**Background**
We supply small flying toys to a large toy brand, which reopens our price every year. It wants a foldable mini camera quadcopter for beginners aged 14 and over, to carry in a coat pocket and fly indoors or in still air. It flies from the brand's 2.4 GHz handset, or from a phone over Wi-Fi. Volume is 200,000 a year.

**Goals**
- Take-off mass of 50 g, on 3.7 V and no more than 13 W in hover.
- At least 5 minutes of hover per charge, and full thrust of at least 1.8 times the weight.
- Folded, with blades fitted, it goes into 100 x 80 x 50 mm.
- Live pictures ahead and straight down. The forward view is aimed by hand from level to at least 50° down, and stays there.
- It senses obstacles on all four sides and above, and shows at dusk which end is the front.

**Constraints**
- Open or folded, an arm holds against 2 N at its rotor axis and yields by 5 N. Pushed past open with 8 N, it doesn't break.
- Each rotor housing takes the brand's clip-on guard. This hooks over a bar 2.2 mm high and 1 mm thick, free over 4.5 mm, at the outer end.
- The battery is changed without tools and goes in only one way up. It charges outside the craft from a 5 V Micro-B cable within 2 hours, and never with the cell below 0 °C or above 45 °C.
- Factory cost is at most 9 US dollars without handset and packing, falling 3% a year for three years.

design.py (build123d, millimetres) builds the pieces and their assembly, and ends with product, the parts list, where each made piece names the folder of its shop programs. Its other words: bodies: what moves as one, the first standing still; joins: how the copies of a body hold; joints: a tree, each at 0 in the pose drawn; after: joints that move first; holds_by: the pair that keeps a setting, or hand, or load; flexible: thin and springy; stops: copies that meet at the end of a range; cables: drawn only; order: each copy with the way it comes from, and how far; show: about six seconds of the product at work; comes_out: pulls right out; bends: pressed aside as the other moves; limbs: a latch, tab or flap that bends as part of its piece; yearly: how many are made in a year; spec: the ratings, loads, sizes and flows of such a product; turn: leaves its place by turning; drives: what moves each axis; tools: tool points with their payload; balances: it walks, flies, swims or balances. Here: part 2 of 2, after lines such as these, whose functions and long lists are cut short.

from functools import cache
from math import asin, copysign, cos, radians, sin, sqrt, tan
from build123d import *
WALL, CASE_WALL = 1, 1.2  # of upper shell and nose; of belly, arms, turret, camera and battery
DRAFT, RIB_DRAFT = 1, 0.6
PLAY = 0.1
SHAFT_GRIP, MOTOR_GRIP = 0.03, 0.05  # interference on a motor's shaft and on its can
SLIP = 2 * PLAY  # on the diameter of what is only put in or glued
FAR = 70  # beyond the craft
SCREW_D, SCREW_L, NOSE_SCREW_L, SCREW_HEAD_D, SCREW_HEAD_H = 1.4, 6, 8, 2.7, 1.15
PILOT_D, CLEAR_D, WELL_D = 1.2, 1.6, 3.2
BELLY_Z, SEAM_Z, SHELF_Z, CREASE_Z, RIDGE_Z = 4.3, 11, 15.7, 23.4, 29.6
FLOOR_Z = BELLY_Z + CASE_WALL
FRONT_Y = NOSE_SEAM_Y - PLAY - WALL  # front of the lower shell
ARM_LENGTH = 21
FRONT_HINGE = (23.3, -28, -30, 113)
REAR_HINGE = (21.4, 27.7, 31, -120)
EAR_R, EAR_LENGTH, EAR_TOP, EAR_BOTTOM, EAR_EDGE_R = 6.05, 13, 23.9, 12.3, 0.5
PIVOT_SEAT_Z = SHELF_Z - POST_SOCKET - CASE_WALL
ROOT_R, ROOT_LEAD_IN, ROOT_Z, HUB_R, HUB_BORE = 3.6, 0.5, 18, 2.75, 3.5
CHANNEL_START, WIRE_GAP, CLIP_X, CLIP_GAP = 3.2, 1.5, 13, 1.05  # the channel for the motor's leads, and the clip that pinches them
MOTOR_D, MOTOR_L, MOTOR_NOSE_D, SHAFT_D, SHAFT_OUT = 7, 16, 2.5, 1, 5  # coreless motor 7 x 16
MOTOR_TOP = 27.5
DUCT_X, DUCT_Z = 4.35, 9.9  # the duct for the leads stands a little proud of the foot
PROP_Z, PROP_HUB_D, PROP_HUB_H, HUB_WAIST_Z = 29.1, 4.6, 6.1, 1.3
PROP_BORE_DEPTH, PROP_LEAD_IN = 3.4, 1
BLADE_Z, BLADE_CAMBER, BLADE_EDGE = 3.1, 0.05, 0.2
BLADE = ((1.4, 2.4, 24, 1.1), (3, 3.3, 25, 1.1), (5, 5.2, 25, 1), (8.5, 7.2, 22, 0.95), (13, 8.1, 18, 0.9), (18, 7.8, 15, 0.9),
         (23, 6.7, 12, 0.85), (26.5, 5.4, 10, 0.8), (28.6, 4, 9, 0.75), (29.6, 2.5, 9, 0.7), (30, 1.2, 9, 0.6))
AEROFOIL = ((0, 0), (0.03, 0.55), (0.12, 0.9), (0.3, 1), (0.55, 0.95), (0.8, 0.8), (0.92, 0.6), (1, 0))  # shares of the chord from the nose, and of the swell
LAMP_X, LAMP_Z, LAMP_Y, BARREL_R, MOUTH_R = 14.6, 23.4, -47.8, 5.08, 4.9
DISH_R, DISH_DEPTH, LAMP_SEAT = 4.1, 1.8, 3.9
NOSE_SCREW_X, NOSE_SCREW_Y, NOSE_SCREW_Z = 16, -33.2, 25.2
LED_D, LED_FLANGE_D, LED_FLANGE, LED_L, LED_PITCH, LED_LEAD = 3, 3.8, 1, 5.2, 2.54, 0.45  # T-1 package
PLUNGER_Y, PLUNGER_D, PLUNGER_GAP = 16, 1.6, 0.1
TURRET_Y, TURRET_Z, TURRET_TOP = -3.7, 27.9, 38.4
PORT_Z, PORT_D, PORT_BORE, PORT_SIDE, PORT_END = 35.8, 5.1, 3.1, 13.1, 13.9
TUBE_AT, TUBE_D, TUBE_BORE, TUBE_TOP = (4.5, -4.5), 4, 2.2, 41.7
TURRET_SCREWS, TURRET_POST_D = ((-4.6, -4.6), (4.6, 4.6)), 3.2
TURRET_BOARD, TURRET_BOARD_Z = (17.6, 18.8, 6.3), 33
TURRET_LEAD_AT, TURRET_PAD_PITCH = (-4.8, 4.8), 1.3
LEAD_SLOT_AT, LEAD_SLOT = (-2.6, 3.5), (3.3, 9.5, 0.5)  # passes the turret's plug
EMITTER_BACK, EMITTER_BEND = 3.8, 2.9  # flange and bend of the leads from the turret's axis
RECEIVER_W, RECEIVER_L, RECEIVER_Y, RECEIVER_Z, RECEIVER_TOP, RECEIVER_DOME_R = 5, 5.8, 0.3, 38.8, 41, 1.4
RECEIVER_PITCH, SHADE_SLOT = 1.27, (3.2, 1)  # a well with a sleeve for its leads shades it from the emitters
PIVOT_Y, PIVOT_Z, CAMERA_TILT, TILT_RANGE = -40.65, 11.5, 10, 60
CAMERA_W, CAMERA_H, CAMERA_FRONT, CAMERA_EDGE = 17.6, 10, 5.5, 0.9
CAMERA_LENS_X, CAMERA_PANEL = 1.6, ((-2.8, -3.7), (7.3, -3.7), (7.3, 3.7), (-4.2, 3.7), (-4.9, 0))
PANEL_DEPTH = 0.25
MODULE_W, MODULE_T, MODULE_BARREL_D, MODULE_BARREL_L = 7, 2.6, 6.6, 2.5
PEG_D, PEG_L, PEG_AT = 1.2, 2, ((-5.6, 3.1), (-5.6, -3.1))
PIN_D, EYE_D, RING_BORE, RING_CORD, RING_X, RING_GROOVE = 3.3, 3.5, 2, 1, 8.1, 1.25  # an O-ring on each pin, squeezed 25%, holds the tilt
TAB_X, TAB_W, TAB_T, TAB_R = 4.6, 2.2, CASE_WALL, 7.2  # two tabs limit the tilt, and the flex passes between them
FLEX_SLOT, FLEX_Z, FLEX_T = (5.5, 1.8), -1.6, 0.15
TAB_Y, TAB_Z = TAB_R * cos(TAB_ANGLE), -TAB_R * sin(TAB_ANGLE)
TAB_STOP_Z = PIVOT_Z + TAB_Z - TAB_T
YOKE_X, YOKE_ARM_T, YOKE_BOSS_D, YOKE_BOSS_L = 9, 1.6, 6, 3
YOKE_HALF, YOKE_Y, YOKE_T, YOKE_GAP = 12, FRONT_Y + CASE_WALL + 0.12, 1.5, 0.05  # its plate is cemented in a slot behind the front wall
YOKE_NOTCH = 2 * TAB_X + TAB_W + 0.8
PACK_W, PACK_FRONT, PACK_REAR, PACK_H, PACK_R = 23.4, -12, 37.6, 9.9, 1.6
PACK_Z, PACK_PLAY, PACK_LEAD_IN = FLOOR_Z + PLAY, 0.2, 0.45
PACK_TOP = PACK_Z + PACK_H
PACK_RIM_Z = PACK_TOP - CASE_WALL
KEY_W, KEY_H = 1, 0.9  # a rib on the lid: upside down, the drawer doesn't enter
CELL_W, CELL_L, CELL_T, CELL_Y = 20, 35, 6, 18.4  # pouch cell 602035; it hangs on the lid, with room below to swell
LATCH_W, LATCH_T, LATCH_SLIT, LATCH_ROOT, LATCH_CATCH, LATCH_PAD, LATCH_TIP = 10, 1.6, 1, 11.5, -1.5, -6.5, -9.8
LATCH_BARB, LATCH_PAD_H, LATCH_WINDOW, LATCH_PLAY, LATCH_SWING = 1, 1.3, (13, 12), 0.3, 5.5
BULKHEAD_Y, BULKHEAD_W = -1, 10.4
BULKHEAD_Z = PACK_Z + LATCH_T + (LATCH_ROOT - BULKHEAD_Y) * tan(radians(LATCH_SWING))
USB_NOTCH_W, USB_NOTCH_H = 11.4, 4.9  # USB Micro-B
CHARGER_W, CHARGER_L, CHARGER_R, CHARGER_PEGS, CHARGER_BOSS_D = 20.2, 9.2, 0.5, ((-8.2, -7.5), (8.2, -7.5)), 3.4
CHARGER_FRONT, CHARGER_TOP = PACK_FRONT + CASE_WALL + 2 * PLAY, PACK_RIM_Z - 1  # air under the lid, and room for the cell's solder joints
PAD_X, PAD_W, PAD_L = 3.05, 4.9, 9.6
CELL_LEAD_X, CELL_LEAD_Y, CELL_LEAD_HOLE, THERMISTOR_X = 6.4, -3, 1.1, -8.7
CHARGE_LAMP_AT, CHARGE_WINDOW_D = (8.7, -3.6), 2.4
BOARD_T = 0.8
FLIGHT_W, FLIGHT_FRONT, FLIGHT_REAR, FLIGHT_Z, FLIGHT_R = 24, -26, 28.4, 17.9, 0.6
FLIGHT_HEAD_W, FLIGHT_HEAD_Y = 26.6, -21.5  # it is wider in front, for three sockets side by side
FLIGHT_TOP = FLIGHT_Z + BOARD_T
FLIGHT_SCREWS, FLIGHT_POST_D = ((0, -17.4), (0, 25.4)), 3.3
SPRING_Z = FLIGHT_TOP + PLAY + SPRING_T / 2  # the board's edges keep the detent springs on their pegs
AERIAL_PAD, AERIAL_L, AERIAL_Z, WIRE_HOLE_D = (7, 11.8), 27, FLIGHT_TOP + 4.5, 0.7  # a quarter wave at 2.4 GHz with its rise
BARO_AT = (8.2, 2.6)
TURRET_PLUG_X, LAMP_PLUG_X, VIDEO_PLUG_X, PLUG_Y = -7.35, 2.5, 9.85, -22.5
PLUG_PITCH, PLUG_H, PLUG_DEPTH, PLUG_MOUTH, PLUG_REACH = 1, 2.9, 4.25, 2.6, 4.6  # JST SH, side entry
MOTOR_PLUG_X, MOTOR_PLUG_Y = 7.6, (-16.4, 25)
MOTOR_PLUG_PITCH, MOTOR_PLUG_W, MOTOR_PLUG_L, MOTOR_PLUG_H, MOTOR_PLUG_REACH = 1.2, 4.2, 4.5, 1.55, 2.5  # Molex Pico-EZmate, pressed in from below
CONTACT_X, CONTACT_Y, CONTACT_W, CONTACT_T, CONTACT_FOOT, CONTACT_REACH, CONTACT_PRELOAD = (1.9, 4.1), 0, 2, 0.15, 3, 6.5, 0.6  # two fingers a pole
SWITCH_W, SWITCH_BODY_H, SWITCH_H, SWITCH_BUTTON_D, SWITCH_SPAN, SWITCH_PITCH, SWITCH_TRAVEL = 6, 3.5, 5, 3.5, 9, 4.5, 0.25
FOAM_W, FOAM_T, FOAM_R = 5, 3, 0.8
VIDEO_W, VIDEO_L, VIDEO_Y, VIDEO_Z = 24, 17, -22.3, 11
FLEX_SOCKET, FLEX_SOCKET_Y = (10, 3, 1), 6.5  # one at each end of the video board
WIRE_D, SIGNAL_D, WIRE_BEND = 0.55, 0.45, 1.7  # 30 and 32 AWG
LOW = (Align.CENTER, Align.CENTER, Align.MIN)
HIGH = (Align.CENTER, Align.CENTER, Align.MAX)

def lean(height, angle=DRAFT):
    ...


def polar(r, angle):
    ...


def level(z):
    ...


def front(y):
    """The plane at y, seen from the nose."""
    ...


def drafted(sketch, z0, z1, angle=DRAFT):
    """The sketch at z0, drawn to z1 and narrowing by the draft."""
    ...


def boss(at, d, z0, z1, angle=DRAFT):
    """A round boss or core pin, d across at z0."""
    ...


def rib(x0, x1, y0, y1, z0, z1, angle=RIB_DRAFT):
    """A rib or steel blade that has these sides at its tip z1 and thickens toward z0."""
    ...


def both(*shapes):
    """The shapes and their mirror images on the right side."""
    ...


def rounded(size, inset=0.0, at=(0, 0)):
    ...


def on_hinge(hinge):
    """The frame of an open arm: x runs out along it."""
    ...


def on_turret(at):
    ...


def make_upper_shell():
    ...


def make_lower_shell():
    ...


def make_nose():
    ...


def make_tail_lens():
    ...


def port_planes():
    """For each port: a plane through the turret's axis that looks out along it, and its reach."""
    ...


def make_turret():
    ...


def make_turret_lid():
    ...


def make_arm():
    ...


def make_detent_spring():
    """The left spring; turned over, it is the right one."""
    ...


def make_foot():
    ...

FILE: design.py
def blade_point(chord, pitch, share, lift=0.0):
    """(y, z) so far above a blade's cambered middle line, at this share of the chord behind the leading edge."""
    y, z = polar(chord * (0.5 - share), pitch)
    return y, BLADE_Z + z + (4 * BLADE_CAMBER * chord * share * (1 - share) + lift) / cos(radians(pitch))


@cache
def make_propeller_ccw():
    with BuildPart() as blade:
        for radius, chord, pitch, thickness in BLADE:
            halves = [(share, (BLADE_EDGE + swell * (thickness - BLADE_EDGE)) / 2) for share, swell in AEROFOIL]
            with BuildSketch(Plane.YZ.offset(radius)):
                with BuildLine():
                    back = Spline(*[blade_point(chord, pitch, share, half) for share, half in halves])
                    face = Spline(*[blade_point(chord, pitch, share, -half) for share, half in halves])
                    Line(back @ 0, face @ 0)
                    Line(back @ 1, face @ 1)
                make_face()
        loft()
    with BuildPart() as propeller:
        with BuildSketch(Plane.XZ) as hub:
            r, bore = PROP_HUB_D / 2, (SHAFT_D - SHAFT_GRIP) / 2
            Polygon((0, PROP_BORE_DEPTH), (bore, PROP_BORE_DEPTH), (bore, PROP_LEAD_IN), (bore + 0.3, 0), (r - 0.6, 0), (r, HUB_WAIST_Z),
                    (r, BLADE_Z + 1.2), (r - 0.05, PROP_HUB_H), (0, PROP_HUB_H), align=None)
            fillet(hub.vertices().sort_by_distance((r, PROP_HUB_H))[0], 0.5)
        revolve(axis=Axis.Z)
        with PolarLocations(0, 2, 0):
            add(blade.part)
    return propeller.part


def make_propeller_cw():
    with BuildPart() as propeller:
        add(make_propeller_ccw())
        mirror(about=Plane.XZ, mode=Mode.REPLACE)
    return propeller.part


def camera_pins(d):
    """A cylinder along the tilt axis."""
    return Solid.make_cylinder(d / 2, 2 * CAMERA_W, Plane.YZ.offset(-CAMERA_W))


def make_camera_front():
    with BuildPart() as housing:
        with BuildSketch(front(0)) as rim:
            Rectangle(CAMERA_W, CAMERA_H)
            chamfer(rim.vertices(), CAMERA_EDGE)
        extrude(amount=CAMERA_FRONT, taper=2 * DRAFT)
        fillet(housing.faces().sort_by(Axis.Y)[0].edges(), 0.3)
        with BuildSketch(front(-CAMERA_FRONT)):
            Polygon(*CAMERA_PANEL, align=None)
        extrude(amount=-PANEL_DEPTH, mode=Mode.SUBTRACT)
        # inside: a pocket that holds the module level, two peg holes and half of each ring's seat
        with BuildSketch(front(0)):
            with Locations((CAMERA_LENS_X + 0.9, 0)):
                RectangleRounded(MODULE_W + 2.8, MODULE_W + SLIP, 0.5)
        extrude(amount=CAMERA_FRONT - MODULE_BARREL_L, taper=DRAFT, mode=Mode.SUBTRACT)
        with BuildSketch(front(0)):
            with Locations((PEG_AT[0][0] - 0.2, 0)):
                RectangleRounded(3.6, 2.6, 0.5)
        extrude(amount=CAMERA_FRONT - CASE_WALL - PANEL_DEPTH, taper=DRAFT, mode=Mode.SUBTRACT)
        with BuildSketch(front(0)):
            with Locations((CAMERA_LENS_X, 0)):
                Circle((MODULE_BARREL_D + SLIP) / 2)
        extrude(amount=CAMERA_FRONT, mode=Mode.SUBTRACT)
        with BuildSketch(front(0)):
            with Locations(*PEG_AT):
                Circle((PEG_D + SLIP) / 2)
        extrude(amount=PEG_L + 0.4, mode=Mode.SUBTRACT)
        add(camera_pins(EYE_D), mode=Mode.SUBTRACT)
    return housing.part


def camera_drum(inset=0.0):
    """The rounded back of the camera, behind its tilt axis."""
    r, half = CAMERA_H / 2 - inset, CAMERA_W / 2 - inset
    with BuildPart() as drum:
        with BuildSketch():
            Polygon((-half, 0), (half, 0), (half, r - CAMERA_EDGE), (half - CAMERA_EDGE, r), (CAMERA_EDGE - half, r), (-half, r - CAMERA_EDGE), align=None)
        revolve(axis=Axis.X)
        with BuildSketch(Plane((0, 0, 0), x_dir=(1, 0, 0), z_dir=(0, 1, 0))):
            Rectangle(2 * half, 2 * CAMERA_H)
        extrude(amount=CAMERA_H, taper=2 * DRAFT, mode=Mode.INTERSECT)
    return drum.part


def make_camera_back():
    with BuildPart() as room:
        add(camera_drum(CASE_WALL))
        for x, z in PEG_AT:  # a block under each peg
            with Locations((x - 1, CAMERA_H / 4, z * 1.5)):
                Box(4.6, CAMERA_H / 2, abs(z) + 2.2, mode=Mode.SUBTRACT)
    with BuildPart() as housing:
        add(camera_drum())
        with Locations((TAB_X, TAB_Y, TAB_Z), (-TAB_X, TAB_Y, TAB_Z)):
            Box(TAB_W, TAB_Y / 2 + 0.4, TAB_T, align=(Align.CENTER, Align.MAX, Align.MAX))
        add(room.part, mode=Mode.SUBTRACT)
        with BuildSketch(front(0)):
            with Locations(*PEG_AT):
                Circle(PEG_D / 2)
        extrude(amount=PEG_L)
        chamfer(housing.faces().group_by(Axis.Y)[0].edges(), 0.2)
        with BuildSketch(front(CAMERA_H)):
            with Locations((0, FLEX_Z)):
                Rectangle(*FLEX_SLOT)
        extrude(amount=CAMERA_H, mode=Mode.SUBTRACT)
        add(camera_pins(EYE_D), mode=Mode.SUBTRACT)
    return housing.part


def yoke_notch():
    return rib(-YOKE_NOTCH / 2, YOKE_NOTCH / 2, FRONT_Y, YOKE_Y + 2 * YOKE_T, SHELF_Z, TAB_STOP_Z - 0.3)


def make_camera_yoke():
    low = PIVOT_Z - YOKE_BOSS_D / 2
    with BuildSketch() as plan:
        with Locations((0, YOKE_Y)):
            Rectangle(2 * YOKE_HALF, YOKE_T, align=(Align.CENTER, Align.MIN))
        with Locations(*[(side * (YOKE_X + YOKE_ARM_T / 2), PIVOT_Y) for side in (1, -1)]):
            Rectangle(YOKE_ARM_T, YOKE_Y - PIVOT_Y, align=(Align.CENTER, Align.MIN))
    with BuildPart() as yoke:
        add([drafted(plan.sketch, PIVOT_Z, SHELF_Z), drafted(plan.sketch, PIVOT_Z, FLOOR_Z + 0.3)])
        with BuildSketch(Plane.YZ):  # each arm rises to the chin and rests in its notch
            Polygon((PIVOT_Y, low + 0.6), (FRONT_Y - 1, low), (YOKE_Y + 0.15, low), (YOKE_Y + 0.15, 0), (PIVOT_Y, 0), align=None)
            Polygon((PIVOT_Y, low + YOKE_BOSS_D - 0.6), (FRONT_Y - 1, SHELF_Z), (PIVOT_Y, SHELF_Z), align=None)
        extrude(amount=FAR, both=True, mode=Mode.SUBTRACT)
        add(yoke_notch(), mode=Mode.SUBTRACT)
        with BuildPart(mode=Mode.PRIVATE) as trunnion:
            with BuildSketch(level(PIVOT_Z)):
                r, pin, neck, end = YOKE_BOSS_D / 2, PIN_D / 2, RING_BORE / 2, YOKE_X + YOKE_BOSS_L
                inner, outer = RING_X - RING_GROOVE / 2, RING_X + RING_GROOVE / 2
                tip = inner - CASE_WALL
                Polygon(*[(x, PIVOT_Y + y) for x, y in ((tip, 0), (tip, pin - 0.4), (tip + 0.4, pin), (inner, pin), (inner, neck), (outer, neck), (outer, pin),
                                                       (YOKE_X - 0.08, pin), (YOKE_X - 0.02, r), (end - 0.6, r), (end - 0.15, r - 0.5), (end, 0))], align=None)
            revolve(axis=Axis((0, PIVOT_Y, PIVOT_Z), (1, 0, 0)))
        add(both(trunnion.part))
    return yoke.part


# Battery drawer and boards
def pack_plan(inset=0.0):
    return rounded((PACK_W, PACK_REAR - PACK_FRONT, PACK_R), inset, (0, (PACK_FRONT + PACK_REAR) / 2))


def usb_notch():
    return rib(-USB_NOTCH_W / 2, USB_NOTCH_W / 2, PACK_FRONT - 1, PACK_FRONT + CASE_WALL + 0.5, PACK_RIM_Z + 1, PACK_RIM_Z - USB_NOTCH_H)


def make_battery_tray():
    floor, board_z = PACK_Z + CASE_WALL, CHARGER_TOP - BOARD_T
    with BuildPart() as room:
        add(drafted(pack_plan(CASE_WALL), PACK_RIM_Z, floor, RIB_DRAFT))
        for x, y in CHARGER_PEGS:
            with BuildSketch(mode=Mode.PRIVATE) as tied:
                with Locations((x * (1 + 2 / abs(x)), y)):
                    SlotCenterToCenter(4, CHARGER_BOSS_D + 0.2)
            add(drafted(tied.sketch, PACK_Z, board_z, RIB_DRAFT), mode=Mode.SUBTRACT)
    with BuildPart() as tray:
        add(drafted(pack_plan(), PACK_RIM_Z, PACK_Z, RIB_DRAFT))
        chamfer(tray.faces().sort_by(Axis.Z)[0].edges(), 0.4)
        add(both(rib(PACK_W / 2 - 1.6, PACK_W / 2 + 1, PACK_REAR - CASE_WALL - 0.2, PACK_REAR - 0.2, PACK_RIM_Z, PACK_Z + 2)))  # finger grips
        add([room.part, usb_notch()], mode=Mode.SUBTRACT)
        add([boss(at, PEG_D + SLIP, board_z, board_z - 2.5, 0) for at in CHARGER_PEGS], mode=Mode.SUBTRACT)
        add(boss(CHARGE_LAMP_AT, CHARGE_WINDOW_D, PACK_Z, floor, 0), mode=Mode.SUBTRACT)
        # latch: a tongue of the floor; under it a ramp, the thumb pad and the catch
        with BuildSketch(level(PACK_Z)):
            with Locations((0, LATCH_ROOT)):
                Rectangle(LATCH_W + 2 * LATCH_SLIT, LATCH_ROOT - LATCH_TIP + LATCH_SLIT - PLAY, align=(Align.CENTER, Align.MAX))
        extrude(amount=CASE_WALL, mode=Mode.SUBTRACT)
        with BuildSketch(Plane.YZ):
            top, blend = PACK_Z + LATCH_T, 2
            Polygon((LATCH_TIP, PACK_Z), (LATCH_PAD, PACK_Z - LATCH_PAD_H), (LATCH_CATCH, PACK_Z - LATCH_BARB), (LATCH_CATCH, PACK_Z), (LATCH_ROOT + blend, PACK_Z),
                    (LATCH_ROOT + blend, floor), (LATCH_ROOT, top), (LATCH_CATCH, top), (LATCH_PAD, floor - 0.3), (LATCH_TIP, floor - 0.3), align=None)
        extrude(amount=LATCH_W / 2, both=True)
    return tray.part

def make_battery_lid():
    with BuildPart() as lid:
        add(drafted(pack_plan(), PACK_RIM_Z, PACK_TOP))
        chamfer(lid.faces().sort_by(Axis.Z)[-1].edges(), 0.3)
        with BuildSketch(Plane.YZ):  # its nose leads in under the rails
            Polygon((PACK_FRONT, PACK_TOP - PACK_LEAD_IN), (PACK_FRONT + 4 * PACK_LEAD_IN, PACK_TOP), (PACK_FRONT, PACK_TOP), align=None)
        extrude(amount=PACK_W, both=True, mode=Mode.SUBTRACT)
        with BuildSketch(level(PACK_RIM_Z)):  # the contacts reach the pads through two slots
            with Locations((PAD_X, PACK_FRONT), (-PAD_X, PACK_FRONT)):
                RectangleRounded(PAD_W, 2 * PAD_L, 0.6)
        extrude(amount=CASE_WALL, mode=Mode.SUBTRACT)
        add([boss(at, PEG_D, PACK_RIM_Z, CHARGER_TOP - BOARD_T - PEG_L, 0) for at in CHARGER_PEGS])
        chamfer(lid.faces().group_by(Axis.Z)[0].edges(), 0.2)
        add([boss(at, PEG_D + WALL + SLIP, PACK_RIM_Z, CHARGER_TOP) for at in CHARGER_PEGS])
        add(rib(-KEY_W / 2, KEY_W / 2, PACK_FRONT + PLAY, PACK_REAR - 0.4, PACK_RIM_Z + PLAY, PACK_TOP + KEY_H))
        add(rib(-BULKHEAD_W / 2, BULKHEAD_W / 2, BULKHEAD_Y, BULKHEAD_Y + WALL, PACK_RIM_Z, BULKHEAD_Z))
    return lid.part


def make_charger_board():
    """It lies face down in the drawer, so its +x is the craft's -x."""
    with BuildPart() as board:
        with BuildSketch():
            with Locations((0, CHARGER_FRONT + CHARGER_L / 2)):
                RectangleRounded(CHARGER_W, CHARGER_L, CHARGER_R)
            with Locations(*CHARGER_PEGS):
                Circle((PEG_D + SLIP) / 2, mode=Mode.SUBTRACT)
            with Locations((CELL_LEAD_X, CELL_LEAD_Y), (-CELL_LEAD_X, CELL_LEAD_Y)):
                Circle(CELL_LEAD_HOLE / 2, mode=Mode.SUBTRACT)
            with Locations((-THERMISTOR_X, CELL_LEAD_Y)):
                Circle(WIRE_HOLE_D / 2, mode=Mode.SUBTRACT)
        extrude(amount=BOARD_T)
    return board.part


def motor_sockets():
    """For the front left, front right, rear left and rear right motor."""
    return [(side * MOTOR_PLUG_X, y) for y in MOTOR_PLUG_Y for side in (1, -1)]


def make_flight_board():
    left = [(FLIGHT_HEAD_W / 2, FLIGHT_FRONT), (FLIGHT_HEAD_W / 2, FLIGHT_HEAD_Y), (FLIGHT_W / 2, FLIGHT_HEAD_Y + 2), (FLIGHT_W / 2, FLIGHT_REAR)]
    with BuildPart() as board:
        with BuildSketch() as plan:
            Polygon(*left, *[(-x, y) for x, y in left[::-1]], align=None)
            fillet(plan.vertices(), FLIGHT_R)
            with Locations(*FLIGHT_SCREWS):
                Circle(CLEAR_D / 2, mode=Mode.SUBTRACT)
            with Locations(AERIAL_PAD):
                Circle(WIRE_HOLE_D / 2, mode=Mode.SUBTRACT)
        extrude(amount=BOARD_T)
    return board.part


def emitter_holes():
    """The pairs of lead holes of the four side emitters and of the one that looks up."""
    pairs = [[tuple(Vector(EMITTER_BEND, side * LED_PITCH / 2).rotate(Axis.Z, angle))[:2] for side in (1, -1)] for angle in range(0, 360, 90)]
    return pairs + [[(TUBE_AT[0] + side * LED_PITCH / 2, TUBE_AT[1]) for side in (1, -1)]]


def receiver_holes():
    return [(k * RECEIVER_PITCH, 0) for k in (-1, 0, 1)]


def turret_pads():
    """Two rows of four pads for the turret's lead."""
    x, y = TURRET_LEAD_AT
    return [(x + (column - 1.3) * TURRET_PAD_PITCH, y + row - 0.3) for row in (-1, 1) for column in range(4)]


def make_turret_board():
    with BuildPart() as board:
        with BuildSketch():
            add(rounded(TURRET_BOARD))
            with Locations(*TURRET_SCREWS):
                Circle(CLEAR_D / 2, mode=Mode.SUBTRACT)
            with Locations(*receiver_holes(), *[at for pair in emitter_holes() for at in pair]):
                Circle(WIRE_HOLE_D / 2, mode=Mode.SUBTRACT)
        extrude(amount=BOARD_T)
    return board.part


def make_barometer_pad():
    with BuildPart() as pad:
        with BuildSketch():
            RectangleRounded(FOAM_W, FOAM_W, FOAM_R)
        extrude(amount=FOAM_T)
    return pad.part


# Bought parts, modelled plainly
def make_motor_can():
    with BuildPart() as can:
        Cylinder(MOTOR_D / 2, MOTOR_L, align=HIGH)
        fillet(can.edges().group_by(Axis.Z)[-1], 0.4)
        Cylinder(MOTOR_NOSE_D / 2, 0.5, align=LOW)
        with Locations((0, 0, -MOTOR_L)):
            Cylinder(MOTOR_D / 2 - 0.5, 0.4, align=LOW, mode=Mode.SUBTRACT)  # the brush cap lies inside the rim
        with Locations((0, 0, 0.5)):
            Hole(SHAFT_D / 2 + 0.03, MOTOR_L - 1.5)
    return can.part


def make_motor_shaft():
    with BuildPart() as shaft:
        with Locations((0, 0, SHAFT_OUT)):
            Cylinder(SHAFT_D / 2, SHAFT_OUT + MOTOR_L - 3, align=HIGH)
        chamfer(shaft.edges().group_by(Axis.Z)[-1], 0.1)
    return shaft.part


def tapping_screw(length):
    with BuildPart() as screw:
        with BuildSketch(Plane.XZ):
            Polygon((0, -length), (0.15, -length), (SCREW_D / 2, 1.1 - length), (SCREW_D / 2, 0), (SCREW_HEAD_D / 2, 0),
                    (SCREW_HEAD_D / 2, 0.65), (0.95, SCREW_HEAD_H), (0, SCREW_HEAD_H), align=None)
        revolve(axis=Axis.Z)
        with Locations((0, 0, SCREW_HEAD_H)):
            for angle in (0, 90):
                Box(1.5, 0.35, 0.7, rotation=(0, 0, angle), align=HIGH, mode=Mode.SUBTRACT)
    return screw.part


def make_screw():
    return tapping_screw(SCREW_L)


def make_nose_screw():
    return tapping_screw(NOSE_SCREW_L)


def make_tilt_ring():
    with BuildPart() as ring:
        Torus((RING_BORE + RING_CORD) / 2, RING_CORD / 2)
    return ring.part


def led(lead_length, drop=0.0):
    """A T-1 lamp with its flange on z = 0; its cropped leads may be bent toward -x by drop."""
    with BuildPart() as lamp:
        Cylinder(LED_D / 2, LED_L, align=LOW)
        fillet(lamp.edges().group_by(Axis.Z)[-1], LED_D / 2 - 0.05)
        Cylinder(LED_FLANGE_D / 2, LED_FLANGE, align=LOW)
        with Locations((0, LED_PITCH / 2, 0), (0, -LED_PITCH / 2, 0)):
            Box(LED_LEAD, LED_LEAD, lead_length + LED_LEAD / 2, align=HIGH)
            if drop:
                with Locations((0, 0, -lead_length)):
                    Box(drop, LED_LEAD, LED_LEAD, align=(Align.MAX, Align.CENTER, Align.CENTER))
    return lamp.part


def make_headlamp():
    return led(1.8)


def make_side_emitter():
    return led(EMITTER_BACK - EMITTER_BEND, PORT_Z - TURRET_BOARD_Z + 0.5)


def make_top_emitter():
    return led(BOARD_T + 0.3)


def make_receiver():
    with BuildPart() as receiver:
        with Locations((0, RECEIVER_Y, RECEIVER_Z)):
            Box(RECEIVER_W, RECEIVER_L, RECEIVER_TOP - RECEIVER_Z, align=LOW)
        chamfer(receiver.faces().sort_by(Axis.Z)[-1].edges(), 0.15)
        with BuildSketch(level(RECEIVER_TOP - 0.4)):  # its lens
            with Locations((0, RECEIVER_Y + 0.7)):
                SlotOverall(RECEIVER_L - 1.6, 2 * RECEIVER_DOME_R, rotation=90)
            split(bisect_by=Plane.YZ)
        revolve(axis=Axis((0, 0, RECEIVER_TOP - 0.4), (0, 1, 0)))
        with BuildSketch(level(RECEIVER_Z)):
            with Locations(*receiver_holes()):
                Rectangle(LED_LEAD, LED_LEAD)
        extrude(amount=TURRET_BOARD_Z - 0.5 - RECEIVER_Z)
    return receiver.part


def make_camera_module():
    """The lens looks along +z from the holder's shoulder."""
    with BuildPart() as module:
        with BuildSketch():
            RectangleRounded(MODULE_W, MODULE_W, 0.6)
        extrude(amount=-MODULE_T)
        with BuildSketch(Plane.XZ):
            r, tip = MODULE_BARREL_D / 2, MODULE_BARREL_L - 0.1
            Polygon((0, 0), (r, 0), (r, tip - 0.15), (r - 0.15, tip), (r - 0.7, tip), (1.3, tip - 0.6), (0.7, tip - 0.35), (0, tip - 0.25), align=None)
        revolve(axis=Axis.Z)
    return module.part


def make_video_board():
    with BuildPart() as board:
        Box(VIDEO_W, VIDEO_L, BOARD_T, align=LOW)
        with Locations((0, 0, BOARD_T)):
            for at, size in (((4.5, 0), (7, 7, 0.9)), ((-3.5, 0), (5, 4, 1.5)), ((8.5, 6), (3.2, 2.5, 0.8))):
                with Locations(at):  # radio chip, memory and crystal
                    Box(*size, align=LOW)
            with GridLocations(0, 2 * FLEX_SOCKET_Y, 1, 2):
                Box(*FLEX_SOCKET, align=LOW)
    return board.part


def make_cell():
    with BuildPart() as cell:
        Box(CELL_W, CELL_L, CELL_T, align=LOW)
        fillet(cell.edges().filter_by(Axis.Y), 1.6)
        with Locations((0, -CELL_L / 2, CELL_T)):  # the step where the protection board lies under tape
            Box(CELL_W, 8, 1.5, align=HIGH, mode=Mode.SUBTRACT)
    return cell.part


def make_contact():
    """A spring finger that hangs from z = 0 and leans toward the nose."""
    drop, t = FLIGHT_Z - CHARGER_TOP + CONTACT_PRELOAD, CONTACT_T
    line = ((CONTACT_FOOT / 2, 0), (-CONTACT_FOOT / 2, 0), (0.4 - CONTACT_REACH, t - drop), (-CONTACT_REACH - 0.4, t - drop), (-CONTACT_REACH - 1.4, 0.8 - drop))
    with BuildPart() as finger:
        with BuildSketch(Plane.YZ):
            Polygon(*line, *[(y, z - t) for y, z in line[::-1]], align=None)
        extrude(amount=CONTACT_W / 2, both=True)
    return finger.part


def make_switch_body():
    with BuildPart() as body:
        Box(SWITCH_W, SWITCH_W, SWITCH_BODY_H, align=LOW)
        with GridLocations(0, SWITCH_PITCH, 1, 2):
            Box(SWITCH_SPAN, 0.7, 0.3, align=LOW)
        with Locations((0, 0, SWITCH_BODY_H)):
            Hole(SWITCH_BUTTON_D / 2 + 0.1, 1.3)
    return body.part


def make_switch_button():
    with BuildPart() as button:
        with Locations((0, 0, SWITCH_H)):
            Cylinder(SWITCH_BUTTON_D / 2, SWITCH_H - SWITCH_BODY_H + 0.8, align=HIGH)
        chamfer(button.faces().sort_by(Axis.Z)[-1].edges(), 0.15)
    return button.part


def plug(ways):
    """A side-entry socket that opens toward -y, with its keyed plug in it as one piece"""
    with BuildPart() as pair:
        with Locations((0, -PLUG_MOUTH, PLUG_H / 2)):
            Box((ways + 2) * PLUG_PITCH, PLUG_DEPTH, PLUG_H, align=(Align.CENTER, Align.MIN, Align.CENTER))
            Box((ways + 1) * PLUG_PITCH, PLUG_REACH - PLUG_MOUTH, PLUG_H - PLAY, align=(Align.CENTER, Align.MAX, Align.CENTER))
    return pair.part


def make_turret_plug():
    return plug(8)


def make_lamp_plug():
    return plug(4)


def make_video_plug():
    return plug(3)


def make_motor_plug():
    """A flat two-way socket with its keyed plug pressed into it, as one piece; the leads leave toward -y"""
    with BuildPart() as pair:
        with Locations((0, -MOTOR_PLUG_REACH)):
            Box(MOTOR_PLUG_W, MOTOR_PLUG_L, MOTOR_PLUG_H, align=(Align.CENTER, Align.MIN, Align.MIN))
        chamfer(pair.faces().sort_by(Axis.Z)[-1].edges(), 0.2)
    return pair.part


# Corners: name, hinge, hand of the rotor (1 anticlockwise from above) and direction of its blades
def mirrored(hinge):
    return -hinge[0], hinge[1], 180 - hinge[2], -hinge[3]


CORNERS = (("front left", FRONT_HINGE, -1, 61), ("front right", mirrored(FRONT_HINGE), 1, -53),
           ("rear left", REAR_HINGE, 1, -49), ("rear right", mirrored(REAR_HINGE), -1, 50))
STOWED_BLADES = 74  # from x, on the left side
UPSIDE_DOWN, ROLLED_OVER = (180, 0, 0), (0, 180, 0)


def on_pod(hinge, z=0.0):
    return on_hinge(hinge) * Location((ARM_LENGTH, 0, z))


def on_rotor(hinge, blades):
    return Location(on_pod(hinge, PROP_Z).position, (0, 0, blades))


ON_CAMERA = Location((0, PIVOT_Y, PIVOT_Z), (CAMERA_TILT, 0, 0))
ON_TURRET = Location((0, TURRET_Y, 0))
CELL_Z = PACK_RIM_Z - CELL_T

if __name__ == "__main__":
    arm, foot, can, shaft, screw = make_arm(), make_foot(), make_motor_can(), make_motor_shaft(), make_screw()
    clockwise, anticlockwise = make_propeller_cw(), make_propeller_ccw()
    headlamp, emitter, module, contact = make_headlamp(), make_side_emitter(), make_camera_module(), make_contact()
    spring, ring, nose_screw, motor_plug = make_detent_spring(), make_tilt_ring(), make_nose_screw(), make_motor_plug()
    hinges = [hinge for _, hinge, _, _ in CORNERS]
    assembly = Compound(children=[
        Location() * make_upper_shell(),  # Upper shell-1
        Location() * make_lower_shell(),  # Lower shell-1
        Location() * make_nose(),  # Nose-1
        Location() * make_tail_lens(),  # Tail lens-1
        *[Location((side * LAMP_X, LAMP_Y + LAMP_SEAT + LED_FLANGE, LAMP_Z), (90, 0, 0)) * headlamp for side in (1, -1)],  # Headlamp
        ON_TURRET * make_turret(),  # Turret-1
        ON_TURRET * make_turret_lid(),  # Turret lid-1
        ON_TURRET * Location((0, 0, TURRET_BOARD_Z)) * make_turret_board(),  # Turret board-1
        *[ON_TURRET * Location(plane.offset(EMITTER_BACK)) * emitter for plane, _ in port_planes()],  # Side emitter
        ON_TURRET * Location((*TUBE_AT, TURRET_BOARD_Z + BOARD_T), (0, 0, 90)) * make_top_emitter(),  # Top emitter-1
        ON_TURRET * make_receiver(),  # Infrared receiver-1
        *[on_hinge(hinge) * arm for hinge in hinges],  # Arm
        *[Location((0, 0, SPRING_Z), (0, turn, 0)) * spring for turn in (0, 180)],  # Detent spring
        *[on_pod(hinge) * foot for hinge in hinges],  # Foot
        *[on_pod(hinge, MOTOR_TOP) * can for hinge in hinges],  # Motor can
        *[on_pod(hinge, MOTOR_TOP) * shaft for hinge in hinges],  # Motor shaft
        *[on_rotor(hinge, blades) * clockwise for _, hinge, hand, blades in CORNERS if hand < 0],  # Clockwise propeller
        *[on_rotor(hinge, blades) * anticlockwise for _, hinge, hand, blades in CORNERS if hand > 0],  # Anticlockwise propeller
        Location() * make_camera_yoke(),  # Camera yoke-1
        *[Location((side * RING_X, PIVOT_Y, PIVOT_Z), (0, 90, 0)) * ring for side in (1, -1)],  # Tilt ring
        ON_CAMERA * make_camera_front(),  # Camera front-1
        ON_CAMERA * make_camera_back(),  # Camera back-1
        ON_CAMERA * Location((CAMERA_LENS_X, MODULE_BARREL_L - CAMERA_FRONT, 0), (90, 0, 0)) * module,  # Camera module-1
        Location((0, VIDEO_Y, BELLY_Z + MODULE_BARREL_L), UPSIDE_DOWN) * module,  # Camera module-2
        Location((0, VIDEO_Y, VIDEO_Z)) * make_video_board(),  # Video board-1
        Location((0, 0, FLIGHT_Z)) * make_flight_board(),  # Flight board-1
        Location((0, PLUNGER_Y, FLIGHT_TOP)) * make_switch_body(),  # Power switch-1
        Location((0, PLUNGER_Y, FLIGHT_TOP)) * make_switch_button(),  # Switch button-1
        *[Location((side * x, CONTACT_Y, FLIGHT_Z)) * contact for side in (1, -1) for x in CONTACT_X],  # Battery contact
        Location((*BARO_AT, FLIGHT_TOP)) * make_barometer_pad(),  # Barometer pad-1
        Location((TURRET_PLUG_X, PLUG_Y, FLIGHT_Z), ROLLED_OVER) * make_turret_plug(),  # Turret plug-1
        Location((LAMP_PLUG_X, PLUG_Y, FLIGHT_Z), ROLLED_OVER) * make_lamp_plug(),  # Lamp plug-1
        Location((VIDEO_PLUG_X, PLUG_Y, FLIGHT_Z), ROLLED_OVER) * make_video_plug(),  # Video plug-1
        *[Location((x, y, FLIGHT_Z), (0, 180, -copysign(90, x))) * motor_plug for x, y in motor_sockets()],  # Motor plug
        Location() * make_battery_tray(),  # Battery tray-1
        Location() * make_battery_lid(),  # Battery lid-1
        Location((0, CELL_Y, CELL_Z)) * make_cell(),  # Cell-1
        Location((0, 0, CHARGER_TOP), ROLLED_OVER) * make_charger_board(),  # Charger board-1
        *[Location((*hinge[:2], PIVOT_SEAT_Z), UPSIDE_DOWN) * screw for hinge in hinges],  # Pivot screw
        *[Location((side * NOSE_SCREW_X, NOSE_SCREW_Y, NOSE_SCREW_Z)) * nose_screw for side in (1, -1)],  # Nose screw
        *[Location((*on_turret(at), TURRET_BOARD_Z - WALL), UPSIDE_DOWN) * screw for at in TURRET_SCREWS],  # Turret screw
        *[Location((*at, FLIGHT_Z), UPSIDE_DOWN) * screw for at in FLIGHT_SCREWS],  # Board screw
    ])

UP, DOWN, AHEAD, AFT = [0, 0, 1], [0, 0, -1], [0, -1, 0], [0, 1, 0]
PROPELLERS = ("Clockwise propeller-1", "Anticlockwise propeller-1", "Anticlockwise propeller-2", "Clockwise propeller-2")
GREY, SILVER = "#38393b plastic", "#c9cacc paint"
# A rotor hovers at 16,400 rpm with 14 g, 0.7 N mm and 1 A; at full throttle it lifts 28 g with 1.37 N mm and 1.85 A.
ROTOR_SPEED = 23000 * 6  # degrees a second


def copies(name, count):
    return [f"{name}-{k}" for k in range(1, count + 1)]


def laid(corners, radius=WIRE_BEND, body="frame", moving=None):
    """A cable along these corners, each bent to the radius. moving: (body, n) carries the first n corners."""
    points = [Vector(corner) for corner in corners]
    ways = [(b - a).normalized() for a, b in zip(points, points[1:])]
    spots = [(0, points[0], ways[0])]
    for k, (point, before, after) in enumerate(zip(points[1:], ways, ways[1:]), 1):
        reach = lean(radius, before.get_angle(after) / 2)
        spots += [(k, point - before * reach, before), (k, point + after * reach, after)]
    spots.append((len(ways), points[-1], ways[-1]))
    kept = [spots[0]] + [b for a, b in zip(spots, spots[1:]) if (b[1] - a[1]).length > PLAY / 2]
    return [[moving[0] if moving and k < moving[1] else body, [round(v, 2) for v in at], [round(v, 3) for v in way]] for k, at, way in kept]


def motor_lead(name, hinge, socket, k):
    """Lead k (0 to the plug's rear way, 1 to its front one): under the can, up the duct, through the clip, and round the hub on the side that opens.
    Folding winds 6.5 mm onto the hub; a loop outboard of the battery's bay holds 9 mm or more."""
    side, away = copysign(1, hinge[0]), -copysign(1, hinge[3])
    across, z, cap = away * (k - 0.5) * WIRE_D, ROOT_Z - 0.4 - 0.6 * k, MOTOR_TOP - MOTOR_L + 0.4
    duct, wide, low, run = ARM_LENGTH - DUCT_X + 0.42, EAR_R - WALL - 0.5, cap - WIRE_BEND, ROOT_Z - 0.4
    in_arm = [(duct + 2 * WIRE_BEND, across, cap), (duct + 2 * WIRE_BEND, across, low), (duct, across, low), (duct, across, run),
              (CLIP_X - 2, across, run), (CLIP_X - 3.5, across, z), (CHANNEL_START + 0.8, 0, z), (0.9, away * wide, z), (-3, away * wide, z)]
    corners = [(on_hinge(hinge) * Location(point)).position for point in in_arm]
    way, plug_z, ear_x = socket[1] + (0.5 - k) * MOTOR_PLUG_PITCH, FLIGHT_Z - MOTOR_PLUG_H / 2, abs(corners[-1].X) + 0.6 * (hinge[1] > 0)
    gutter, turn = FLIGHT_HEAD_W / 2 + 0.6 * k * (hinge[1] < 0), socket[1] - 4.2
    if hinge[1] < 0:  # in front the loop hangs beside the video board
        loop = [(ear_x, turn, z), (gutter, turn, z), (gutter, turn, VIDEO_Z + 2), (gutter, way, VIDEO_Z + 2), (gutter, way, plug_z)]
    else:  # behind it lies in the shoulder, and the lead crosses over the battery's rail
        loop = [(ear_x, turn, z), (gutter, turn, z), (gutter, way, max(z, plug_z))]
    loop.append((MOTOR_PLUG_X + MOTOR_PLUG_REACH, way, plug_z))
    return laid(corners + [(side * x, y, z) for x, y, z in loop], moving=(f"{name} arm", len(in_arm) - 1))


def into_plug(x, way, z, ahead):
    """The last corners of a lead that comes at height z: round the flight board's front edge, and back into its way of a plug."""
    x, mouth, low = x + way * PLUG_PITCH, PLUG_Y - PLUG_REACH, FLIGHT_Z - PLUG_H / 2
    return [(x, mouth - ahead, z), (x, mouth - ahead, low), (x, mouth, low)]


def lamp_lead(side, k):
    x, y, z = side * LAMP_X, LAMP_Y + LAMP_SEAT + LED_FLANGE + 2, LAMP_Z + (0.5 - k) * LED_PITCH
    return laid([(x, y, z), (x, y + 2.3, z), *into_plug(LAMP_PLUG_X, side * (0.5 + k), z, 4.5)])


def turret_lead(k, pad):
    """Core k, 50 mm: through the slot in the deck and ahead over the flight board. Its plug hangs clear of the shell while the board goes in."""
    row, column = divmod(k, 4)
    x, y, z = LEAD_SLOT_AT[0] + (column - 1.5) * 0.7, TURRET_Y + TURRET_LEAD_AT[1] + row - 1, FLIGHT_TOP + 4 - row
    way = 2 * column + row - 3.5
    return laid([(*on_turret(pad), TURRET_BOARD_Z), (*on_turret(pad), TURRET_BOARD_Z - 1), (x, y, TURRET_Z + 1), (x, y, z), (x, y - 4, z),
                 (TURRET_PLUG_X + way * PLUG_PITCH, FLIGHT_SCREWS[0][1] + 3, z), *into_plug(TURRET_PLUG_X, way, z, 4)])


def video_lead(k):
    """Core k, 45 mm: a flat loop over the video board, so that it is plugged with the belly held 25 mm off."""
    x, z, turn, start = VIDEO_PLUG_X + k * PLUG_PITCH, FLIGHT_Z - PLUG_H / 2 - 3, VIDEO_Y + 5 + k, VIDEO_Y - 4
    return laid([(1 - x, start, VIDEO_Z + BOARD_T), (1 - x, start, z), (1 - x, turn, z), (x, turn, z), *into_plug(VIDEO_PLUG_X, k, z, 2.5)], 1.4)


def camera_flex():
    """From the module through the camera's back, between its tabs and through the front wall; a loop under it gives slack for the tilt."""
    inside = [(ON_CAMERA * Location((0, y, FLEX_Z))).position for y in (MODULE_BARREL_L + MODULE_T - CAMERA_FRONT, CAMERA_H / 2 + 0.6)]
    mouth, z = VIDEO_Y - FLEX_SOCKET_Y - FLEX_SOCKET[1] / 2, VIDEO_Z + BOARD_T + FLEX_SOCKET[2] / 2
    low = TAB_STOP_Z + 1
    return laid([*inside, (0, YOKE_Y + 0.4, low), (0, mouth - 1.4, low), (0, mouth - 1.4, z), (0, mouth, z)], 1, moving=("camera", 2))


def belly_flex():
    """From the downward camera round the video board's rear edge into the second socket, with a loop of slack."""
    start, mouth = VIDEO_Y + MODULE_W / 2, VIDEO_Y + FLEX_SOCKET_Y + FLEX_SOCKET[1] / 2
    z, low, top = BELLY_Z + MODULE_BARREL_L + MODULE_T - 0.4, FLOOR_Z + 1, VIDEO_Z + BOARD_T + FLEX_SOCKET[2] / 2
    return laid([(0, start, z), (0, start + 2.3, z), (0, start + 2.3, low), (0, mouth + 1.3, low), (0, mouth + 1.3, top), (0, mouth, top)], 1)


def cell_lead(x):
    z = CHARGER_TOP - BOARD_T
    return laid([(x, CELL_Y - CELL_L / 2, z - 3.1), (x, CELL_LEAD_Y, z - 3.1), (x, CELL_LEAD_Y, z)], 3, "battery")


def stowed(hinge, blades):
    """How far a rotor turns so that its blades lie along the folded craft."""
    return ((STOWED_BLADES if hinge[0] > 0 else -STOWED_BLADES) - blades - hinge[3] + 90) % 180 - 90


def folded(share):
    """The arms folded by this share, after four turns of the rotors, with the blades kept lengthwise."""
    return {joint: value for name, hinge, hand, blades in CORNERS for joint, value in (
        (f"{name} fold", share * hinge[3]), (f"{name} rotor", hand * 1440 + stowed(hinge, blades) + (1 - share) * hinge[3]))}


def detent_of(hinge):
    return "Detent spring-1" if hinge[0] > 0 else "Detent spring-2"


def moulded(folder, material="ABS", finish=GREY):
    return {"folder": folder, "material": material, "finish": finish}


MOTOR = "coreless motor 7 x 16, shaft 1, 3.7 V, 46000 rpm"
SWITCH = "tactile switch 6 x 6 x 5, surface mount, 1 N"
SCREW = {"bought": f"TAPPING {SCREW_D}x{SCREW_L}", "finish": "blackened steel"}
EMITTER = {"bought": "infrared LED 3 mm, 940 nm, 1.3 V, 20 mA, 0.03 W", "material": "epoxy", "finish": "#202430 plastic", "grams": 0.06}
CAMERA_AHEAD = [0, -cos(radians(CAMERA_TILT)), -sin(radians(CAMERA_TILT))]
NUMBERED = list(enumerate(CORNERS, 1))
UNDER_BOARD = [*copies("Battery contact", 4), *copies("Motor plug", 4), "Turret plug-1", "Lamp plug-1", "Video plug-1"]

product = {
    "name": "Folding mini camera quadcopter",
    "yearly": 200000,
    "pieces": {
        "Upper shell": moulded("upper_shell"),
        "Lower shell": moulded("lower_shell"),
        "Nose": moulded("nose"),
        "Tail lens": moulded("tail_lens", "PC", "clear"),
        "Turret": moulded("turret"),
        "Turret lid": moulded("turret_lid"),
        "Arm": moulded("arm"),
        "Detent spring": {**moulded("detent_spring", "acetal (POM)", "black plastic"), "flexible": True},
        "Foot": moulded("foot"),
        "Clockwise propeller": moulded("propeller_cw", "PP"),
        "Anticlockwise propeller": moulded("propeller_ccw", "PP"),
        "Camera front": moulded("camera_front", finish=SILVER),
        "Camera back": moulded("camera_back", finish=SILVER),
        "Camera yoke": moulded("camera_yoke", finish=SILVER),
        "Battery tray": moulded("battery_tray"),
        "Battery lid": moulded("battery_lid"),
        "Flight board": {"folder": "flight_board", "material": "FR4", "finish": "green"},
        "Turret board": {"folder": "turret_board", "material": "FR4", "finish": "green"},
        "Charger board": {"folder": "charger_board", "material": "FR4", "finish": "green"},
        "Barometer pad": {"folder": "barometer_pad", "material": "foam", "finish": "black foam"},
        "Motor can": {"bought": MOTOR, "material": "steel, nickel plated", "finish": "nickel", "grams": 2.5},
        "Motor shaft": {"bought": MOTOR, "material": "stainless steel", "finish": "steel", "grams": 0.15},
        "Cell": {"bought": "lithium polymer pouch cell 602035, 3.7 V, 380 mAh, 25 C, with protection board and thermistor",
                 "material": "foil pouch, lithium polymer", "finish": "silver foil", "grams": 9},
        "Video board": {"bought": "Wi-Fi video module for two cameras, 3.7 V, 1 W", "material": "FR4", "finish": "#15301f plastic", "grams": 1.2},
        "Camera module": {"bought": "CMOS camera module 7 x 7 with lens, on flex", "material": "plastic and glass", "finish": "#0c1412 plastic", "grams": 0.3},
        "Headlamp": {"bought": "white LED 3 mm, 3 V, 20 mA, 0.06 W", "material": "epoxy", "finish": "#f4f6ff plastic", "grams": 0.06},
        "Side emitter": EMITTER,
        "Top emitter": EMITTER,
        "Infrared receiver": {"bought": "infrared receiver module 5 x 5.8, top view, 38 kHz, shielded", "material": "epoxy and tin plate", "finish": "#56605e plastic", "grams": 0.25},
        "Power switch": {"bought": SWITCH, "material": "pa6", "finish": "black plastic", "grams": 0.25},
        "Switch button": {"bought": SWITCH, "material": "pom", "finish": "grey plastic", "grams": 0.03},
        "Battery contact": {"bought": "spring finger, surface mount, 5.2 high, 4 A steady, 8 A peak", "material": "phosphor bronze", "finish": "gold", "grams": 0.03, "flexible": True},
        "Turret plug": {"bought": "connector JST SH, side entry, 8 ways, socket and plug", "material": "pa6", "finish": "white plastic", "grams": 0.15},
        "Lamp plug": {"bought": "connector JST SH, side entry, 4 ways, socket and plug", "material": "pa6", "finish": "white plastic", "grams": 0.09},
        "Motor plug": {"bought": "connector Molex Pico-EZmate, 2 ways, 2.5 A, socket and plug", "material": "pa6", "finish": "black plastic", "grams": 0.04},
        "Video plug": {"bought": "connector JST SH, side entry, 3 ways, socket and plug", "material": "pa6", "finish": "white plastic", "grams": 0.08},
        "Tilt ring": {"bought": f"ORING {RING_BORE}x{RING_CORD}", "material": "rubber NBR", "finish": "black rubber"},
        "Pivot screw": SCREW,
        "Nose screw": {**SCREW, "bought": f"TAPPING {SCREW_D}x{NOSE_SCREW_L}"},
        "Turret screw": SCREW,
        "Board screw": SCREW,
    },
    "bodies": {
        "frame": ["Upper shell-1", "Lower shell-1"],
        **{f"{name} arm": [f"Arm-{k}", f"Foot-{k}", f"Motor can-{k}"] for k, (name, *_) in NUMBERED},
        **{f"{name} propeller": [f"Motor shaft-{k}", PROPELLERS[k - 1]] for k, (name, *_) in NUMBERED},
        "camera": ["Camera front-1", "Camera back-1", "Camera module-1"],
        "battery": ["Battery tray-1", "Battery lid-1", "Cell-1", "Charger board-1"],
        "switch button": ["Switch button-1"],
    },
    "joins": [
        *[[f"Motor can-{k}", f"{holder}-{k}", "press"] for k, _ in NUMBERED for holder in ("Arm", "Foot")],
        *[[f"Foot-{k}", f"Arm-{k}", "snap"] for k, _ in NUMBERED],
        *[[f"Motor shaft-{k}", PROPELLERS[k - 1], "press"] for k, _ in NUMBERED],
        *[[lamp, "Nose-1", "glue"] for lamp in copies("Headlamp", 2)],
        *[[part, "Turret board-1", "solder"] for part in (*copies("Side emitter", 4), "Top emitter-1", "Infrared receiver-1")],
        *[[part, "Flight board-1", "solder"] for part in (*UNDER_BOARD, "Power switch-1")],
        ["Barometer pad-1", "Flight board-1", "glue"],  # self-adhesive at its rim, clear of the sensor's port
        ["Tail lens-1", "Upper shell-1", "glue"],
        ["Camera yoke-1", "Lower shell-1", "glue"],  # solvent cement
        ["Camera back-1", "Camera front-1", "glue"],
        ["Camera module-1", "Camera front-1", "glue"],
        ["Camera module-2", "Lower shell-1", "glue"],
        ["Video board-1", "Lower shell-1", "glue"],  # double-sided tape
        ["Cell-1", "Battery lid-1", "glue"],  # thin foam tape on one face
        ["Battery lid-1", "Battery tray-1", "weld"],  # ultrasonic; the ridge that melts is left out
    ],

    "joints": [
        *[{"name": f"{name} fold", "type": "hinge", "on": "frame", "moves": f"{name} arm", "at": [*hinge[:2], ROOT_Z], "axis": UP,
           "range": sorted((0, hinge[3])), "after": {f"{name} rotor": stowed(hinge, blades)}, "holds_by": [detent_of(hinge), f"Arm-{k}"]}
          for k, (name, hinge, _, blades) in NUMBERED],
        *[{"name": f"{name} rotor", "type": "hinge", "on": f"{name} arm", "moves": f"{name} propeller",
           "at": list(on_pod(hinge, MOTOR_TOP).position), "axis": UP} for name, hinge, _, _ in CORNERS],
        {"name": "camera tilt", "type": "hinge", "on": "frame", "moves": "camera", "at": [0, PIVOT_Y, PIVOT_Z], "axis": [1, 0, 0],
         "range": [-CAMERA_TILT, TILT_RANGE - CAMERA_TILT], "holds_by": ["Tilt ring-1", "Camera front-1"]},
        {"name": "battery", "type": "slide", "on": "frame", "moves": "battery", "at": [0, PACK_REAR, PACK_Z], "axis": AFT,
         "range": [0, PACK_REAR - PACK_FRONT], "comes_out": True, "after": {"battery latch": LATCH_SWING}, "holds_by": ["Battery tray-1", "Lower shell-1"]},
        # The deck's tab bends under the finger and its plunger pushes this slide; the tab is drawn rigid
        {"name": "switch", "type": "slide", "on": "frame", "moves": "switch button", "at": [0, PLUNGER_Y, FLIGHT_TOP + SWITCH_H], "axis": DOWN,
         "range": [0, SWITCH_TRAVEL]},
    ],
    "limbs": [
        {"name": "battery latch", "of": "Battery tray-1", "at": [0, LATCH_ROOT, PACK_Z + LATCH_T / 2], "axis": [-1, 0, 0], "range": [0, LATCH_SWING],
         "box": [[-LATCH_W / 2 - PLAY, LATCH_TIP - PLAY, PACK_Z - LATCH_PAD_H - PLAY], [LATCH_W / 2 + PLAY, LATCH_ROOT, PACK_Z + LATCH_T + PLAY]]},
    ],
    "stops": [
        *[{"joint": f"{name} fold", "at": end, "between": [f"Arm-{k}", "Upper shell-1"]} for k, (name, hinge, _, _) in NUMBERED for end in (0, hinge[3])],
        {"joint": "camera tilt", "at": -CAMERA_TILT, "between": ["Camera back-1", "Lower shell-1"]},
        {"joint": "camera tilt", "at": TILT_RANGE - CAMERA_TILT, "between": ["Camera back-1", "Nose-1"]},
        {"joint": "battery", "at": 0, "between": ["Battery tray-1", "Lower shell-1"]},
        {"joint": "battery latch", "at": LATCH_SWING, "between": ["battery latch", "Battery lid-1"]},
    ],
    "bends": [*[[contact, "Charger board-1"] for contact in copies("Battery contact", 4)],
              *[[detent_of(hinge), f"Arm-{k}"] for k, (_, hinge, _, _) in NUMBERED]],
    "drives": [{"joint": f"{name} rotor", "by": [f"Motor can-{k}", f"Motor shaft-{k}"], "rated": 0.0008, "peak": 0.00145, "speed": ROTOR_SPEED, "brake": False}
               for k, (name, *_) in NUMBERED],
    "tools": [{"on": "Camera module-1", "at": list((ON_CAMERA * Location((CAMERA_LENS_X, -CAMERA_FRONT, 0))).position), "payload_kg": 0}],
    "balances": True,
    # Rails: VBAT, 3.7 V, 2.8 A in hover and 8 A at most, from the cell through the charger board's pads and two contacts a pole;
    #   VSW, 0.4 A, from VBAT through the main switch, a MOSFET; +3V, 0.1 A, from VSW through the regulator;
    #   5 V from USB charges the cell at 0.3 A while the battery is out, and only while its thermistor reads 0 to 45 C.
    # Each motor: VBAT and a low-side MOSFET of 5 A with a flyback diode, over a plug and two 30 AWG leads (1 A in hover, 1.85 A at full throttle).
    #   The controller reads each motor's shunt, holds it to 1.9 A and cuts all four when one is blocked.
    # Headlamps: VSW and one MOSFET, a resistor each, in a 4-way lead. Turret: five emitter outputs, the receiver's input, +3V and ground
    #   in one 8-way lead. Video board: VSW, ground and a serial line in a 3-way lead; a flex to each camera.
    # The power button closes the main switch, and the controller then holds it. A long press, a flat cell or the watchdog lets it go:
    #   the motors' gates fall to ground, and only leakage is drawn.
    "cables": [
        *[{"d": WIRE_D, "finish": (("red", "blue"), ("white", "black"))[hand > 0][k if hinge[0] > 0 else 1 - k] + " pvc", "through": motor_lead(name, hinge, socket, k)}
          for (name, hinge, hand, _), socket in zip(CORNERS, motor_sockets()) for k in (0, 1)],
        *[{"d": WIRE_D, "finish": ("red pvc", "black pvc")[k], "through": lamp_lead(side, k)} for side in (1, -1) for k in (0, 1)],
        {"d": WIRE_D, "finish": "white pvc", "through": laid([(*AERIAL_PAD, FLIGHT_TOP), (*AERIAL_PAD, AERIAL_Z), (AERIAL_PAD[0], AERIAL_PAD[1] - AERIAL_L, AERIAL_Z)], 4)},
        *[{"d": SIGNAL_D, "finish": "grey pvc", "through": turret_lead(k, pad)} for k, pad in enumerate(turret_pads())],
        *[{"d": SIGNAL_D, "finish": f"{colour} pvc", "through": video_lead(k)} for k, colour in enumerate(("yellow", "black", "red"), -1)],
        *[{"d": FLEX_T, "finish": "orange plastic", "through": flex} for flex in (camera_flex(), belly_flex())],
        *[{"d": d, "finish": f"{colour} pvc", "through": cell_lead(x)}
          for x, d, colour in ((CELL_LEAD_X, 1, "red"), (-CELL_LEAD_X, 1, "black"), (THERMISTOR_X, WIRE_D, "white"))],
    ],
    "order": [
        {"put": ["Upper shell-1"]},
        {"put": ["Turret-1"], "from": UP, "travel": 15},
        {"group": "sensors", "steps": [
            {"put": ["Turret board-1"]},
            {"put": [*copies("Side emitter", 4), "Top emitter-1"], "from": UP, "travel": 12},
            {"put": ["Turret lid-1"], "from": UP, "travel": 15},
            {"put": ["Infrared receiver-1"], "from": UP, "travel": 12}]},
        {"put": ["@sensors"], "from": UP, "travel": 15},
        {"put": copies("Turret screw", 2), "from": DOWN, "travel": 30},
        {"group": "nose", "steps": [{"put": ["Nose-1"]}, {"put": copies("Headlamp", 2), "from": AFT, "travel": 20}]},
        {"put": ["@nose"], "from": AHEAD, "travel": 15},
        {"put": copies("Nose screw", 2), "from": UP, "travel": 15},
        {"put": ["Tail lens-1"], "from": AFT, "travel": 10},
        {"put": copies("Detent spring", 2), "from": DOWN, "travel": 15},
        {"group": "controller", "steps": [
            {"put": ["Flight board-1"]},
            {"put": ["Power switch-1", "Switch button-1"], "from": UP, "travel": 10},
            {"put": ["Barometer pad-1"], "from": UP, "travel": 10},
            *[{"put": [part], "from": DOWN, "travel": 10} for part in UNDER_BOARD]]},
        {"put": ["@controller"], "from": DOWN, "travel": 20},
        {"put": copies("Board screw", 2), "from": DOWN, "travel": 20},
        *[step for k, (name, *_) in NUMBERED for step in (
            {"group": name, "steps": [
                {"put": [f"Arm-{k}"]},
                {"put": [f"Motor can-{k}", f"Motor shaft-{k}"], "from": DOWN, "travel": 25},
                {"put": [f"Foot-{k}"], "from": DOWN, "travel": 10}]},
            {"put": [f"@{name}"], "from": DOWN, "travel": 25})],
        # The leads of turret, lamps and motors are plugged now, from the open side; the video lead as the belly is brought up.
        {"group": "belly", "steps": [
            {"put": ["Lower shell-1"]},
            {"group": "camera", "steps": [
                {"put": ["Camera yoke-1"]},
                *[{"put": [ring], "from": [-side, 0, 0], "travel": 5} for side, ring in zip((1, -1), copies("Tilt ring", 2))],
                {"put": ["Camera back-1"], "turn": {"at": [0, PIVOT_Y, PIVOT_Z], "axis": [1, 0, 0], "angle": 90 - CAMERA_TILT}, "from": UP, "travel": 15},
                {"group": "lens", "steps": [{"put": ["Camera front-1"]}, {"put": ["Camera module-1"], "from": [-v for v in CAMERA_AHEAD], "travel": 10}]},
                {"put": ["@lens"], "from": CAMERA_AHEAD, "travel": 12}]},
            {"put": ["@camera"], "from": UP, "travel": 15},
            {"put": ["Camera module-2"], "from": UP, "travel": 15},
            {"put": ["Video board-1"], "from": UP, "travel": 15}]},
        {"put": ["@belly"], "from": DOWN, "travel": 20},
        {"put": copies("Pivot screw", 4), "from": DOWN, "travel": 20},
        {"group": "battery", "steps": [
            {"put": ["Battery lid-1"]},
            {"put": ["Charger board-1", "Cell-1"], "from": DOWN, "travel": 15},  # the cell's three leads are soldered to the board beforehand
            {"put": ["Battery tray-1"], "from": DOWN, "travel": 15}]},
        {"put": ["@battery"], "from": AFT, "travel": 55},
        {"put": list(PROPELLERS), "from": UP, "travel": 15},
    ],
    "show": [
        {"light": True, "seconds": 0.3},
        {"move": {**{f"{name} rotor": hand * 1080 for name, _, hand, _ in CORNERS}, "camera tilt": TILT_RANGE - CAMERA_TILT}, "seconds": 2, "steady": True},
        {"move": {**folded(0), "camera tilt": 0}, "seconds": 1},
        {"move": folded(1), "seconds": 1.5},
        {"move": folded(0), "seconds": 1.5},
    ],
    "spec": {"grams": 50, "volts": 3.7, "watts": 13},
}
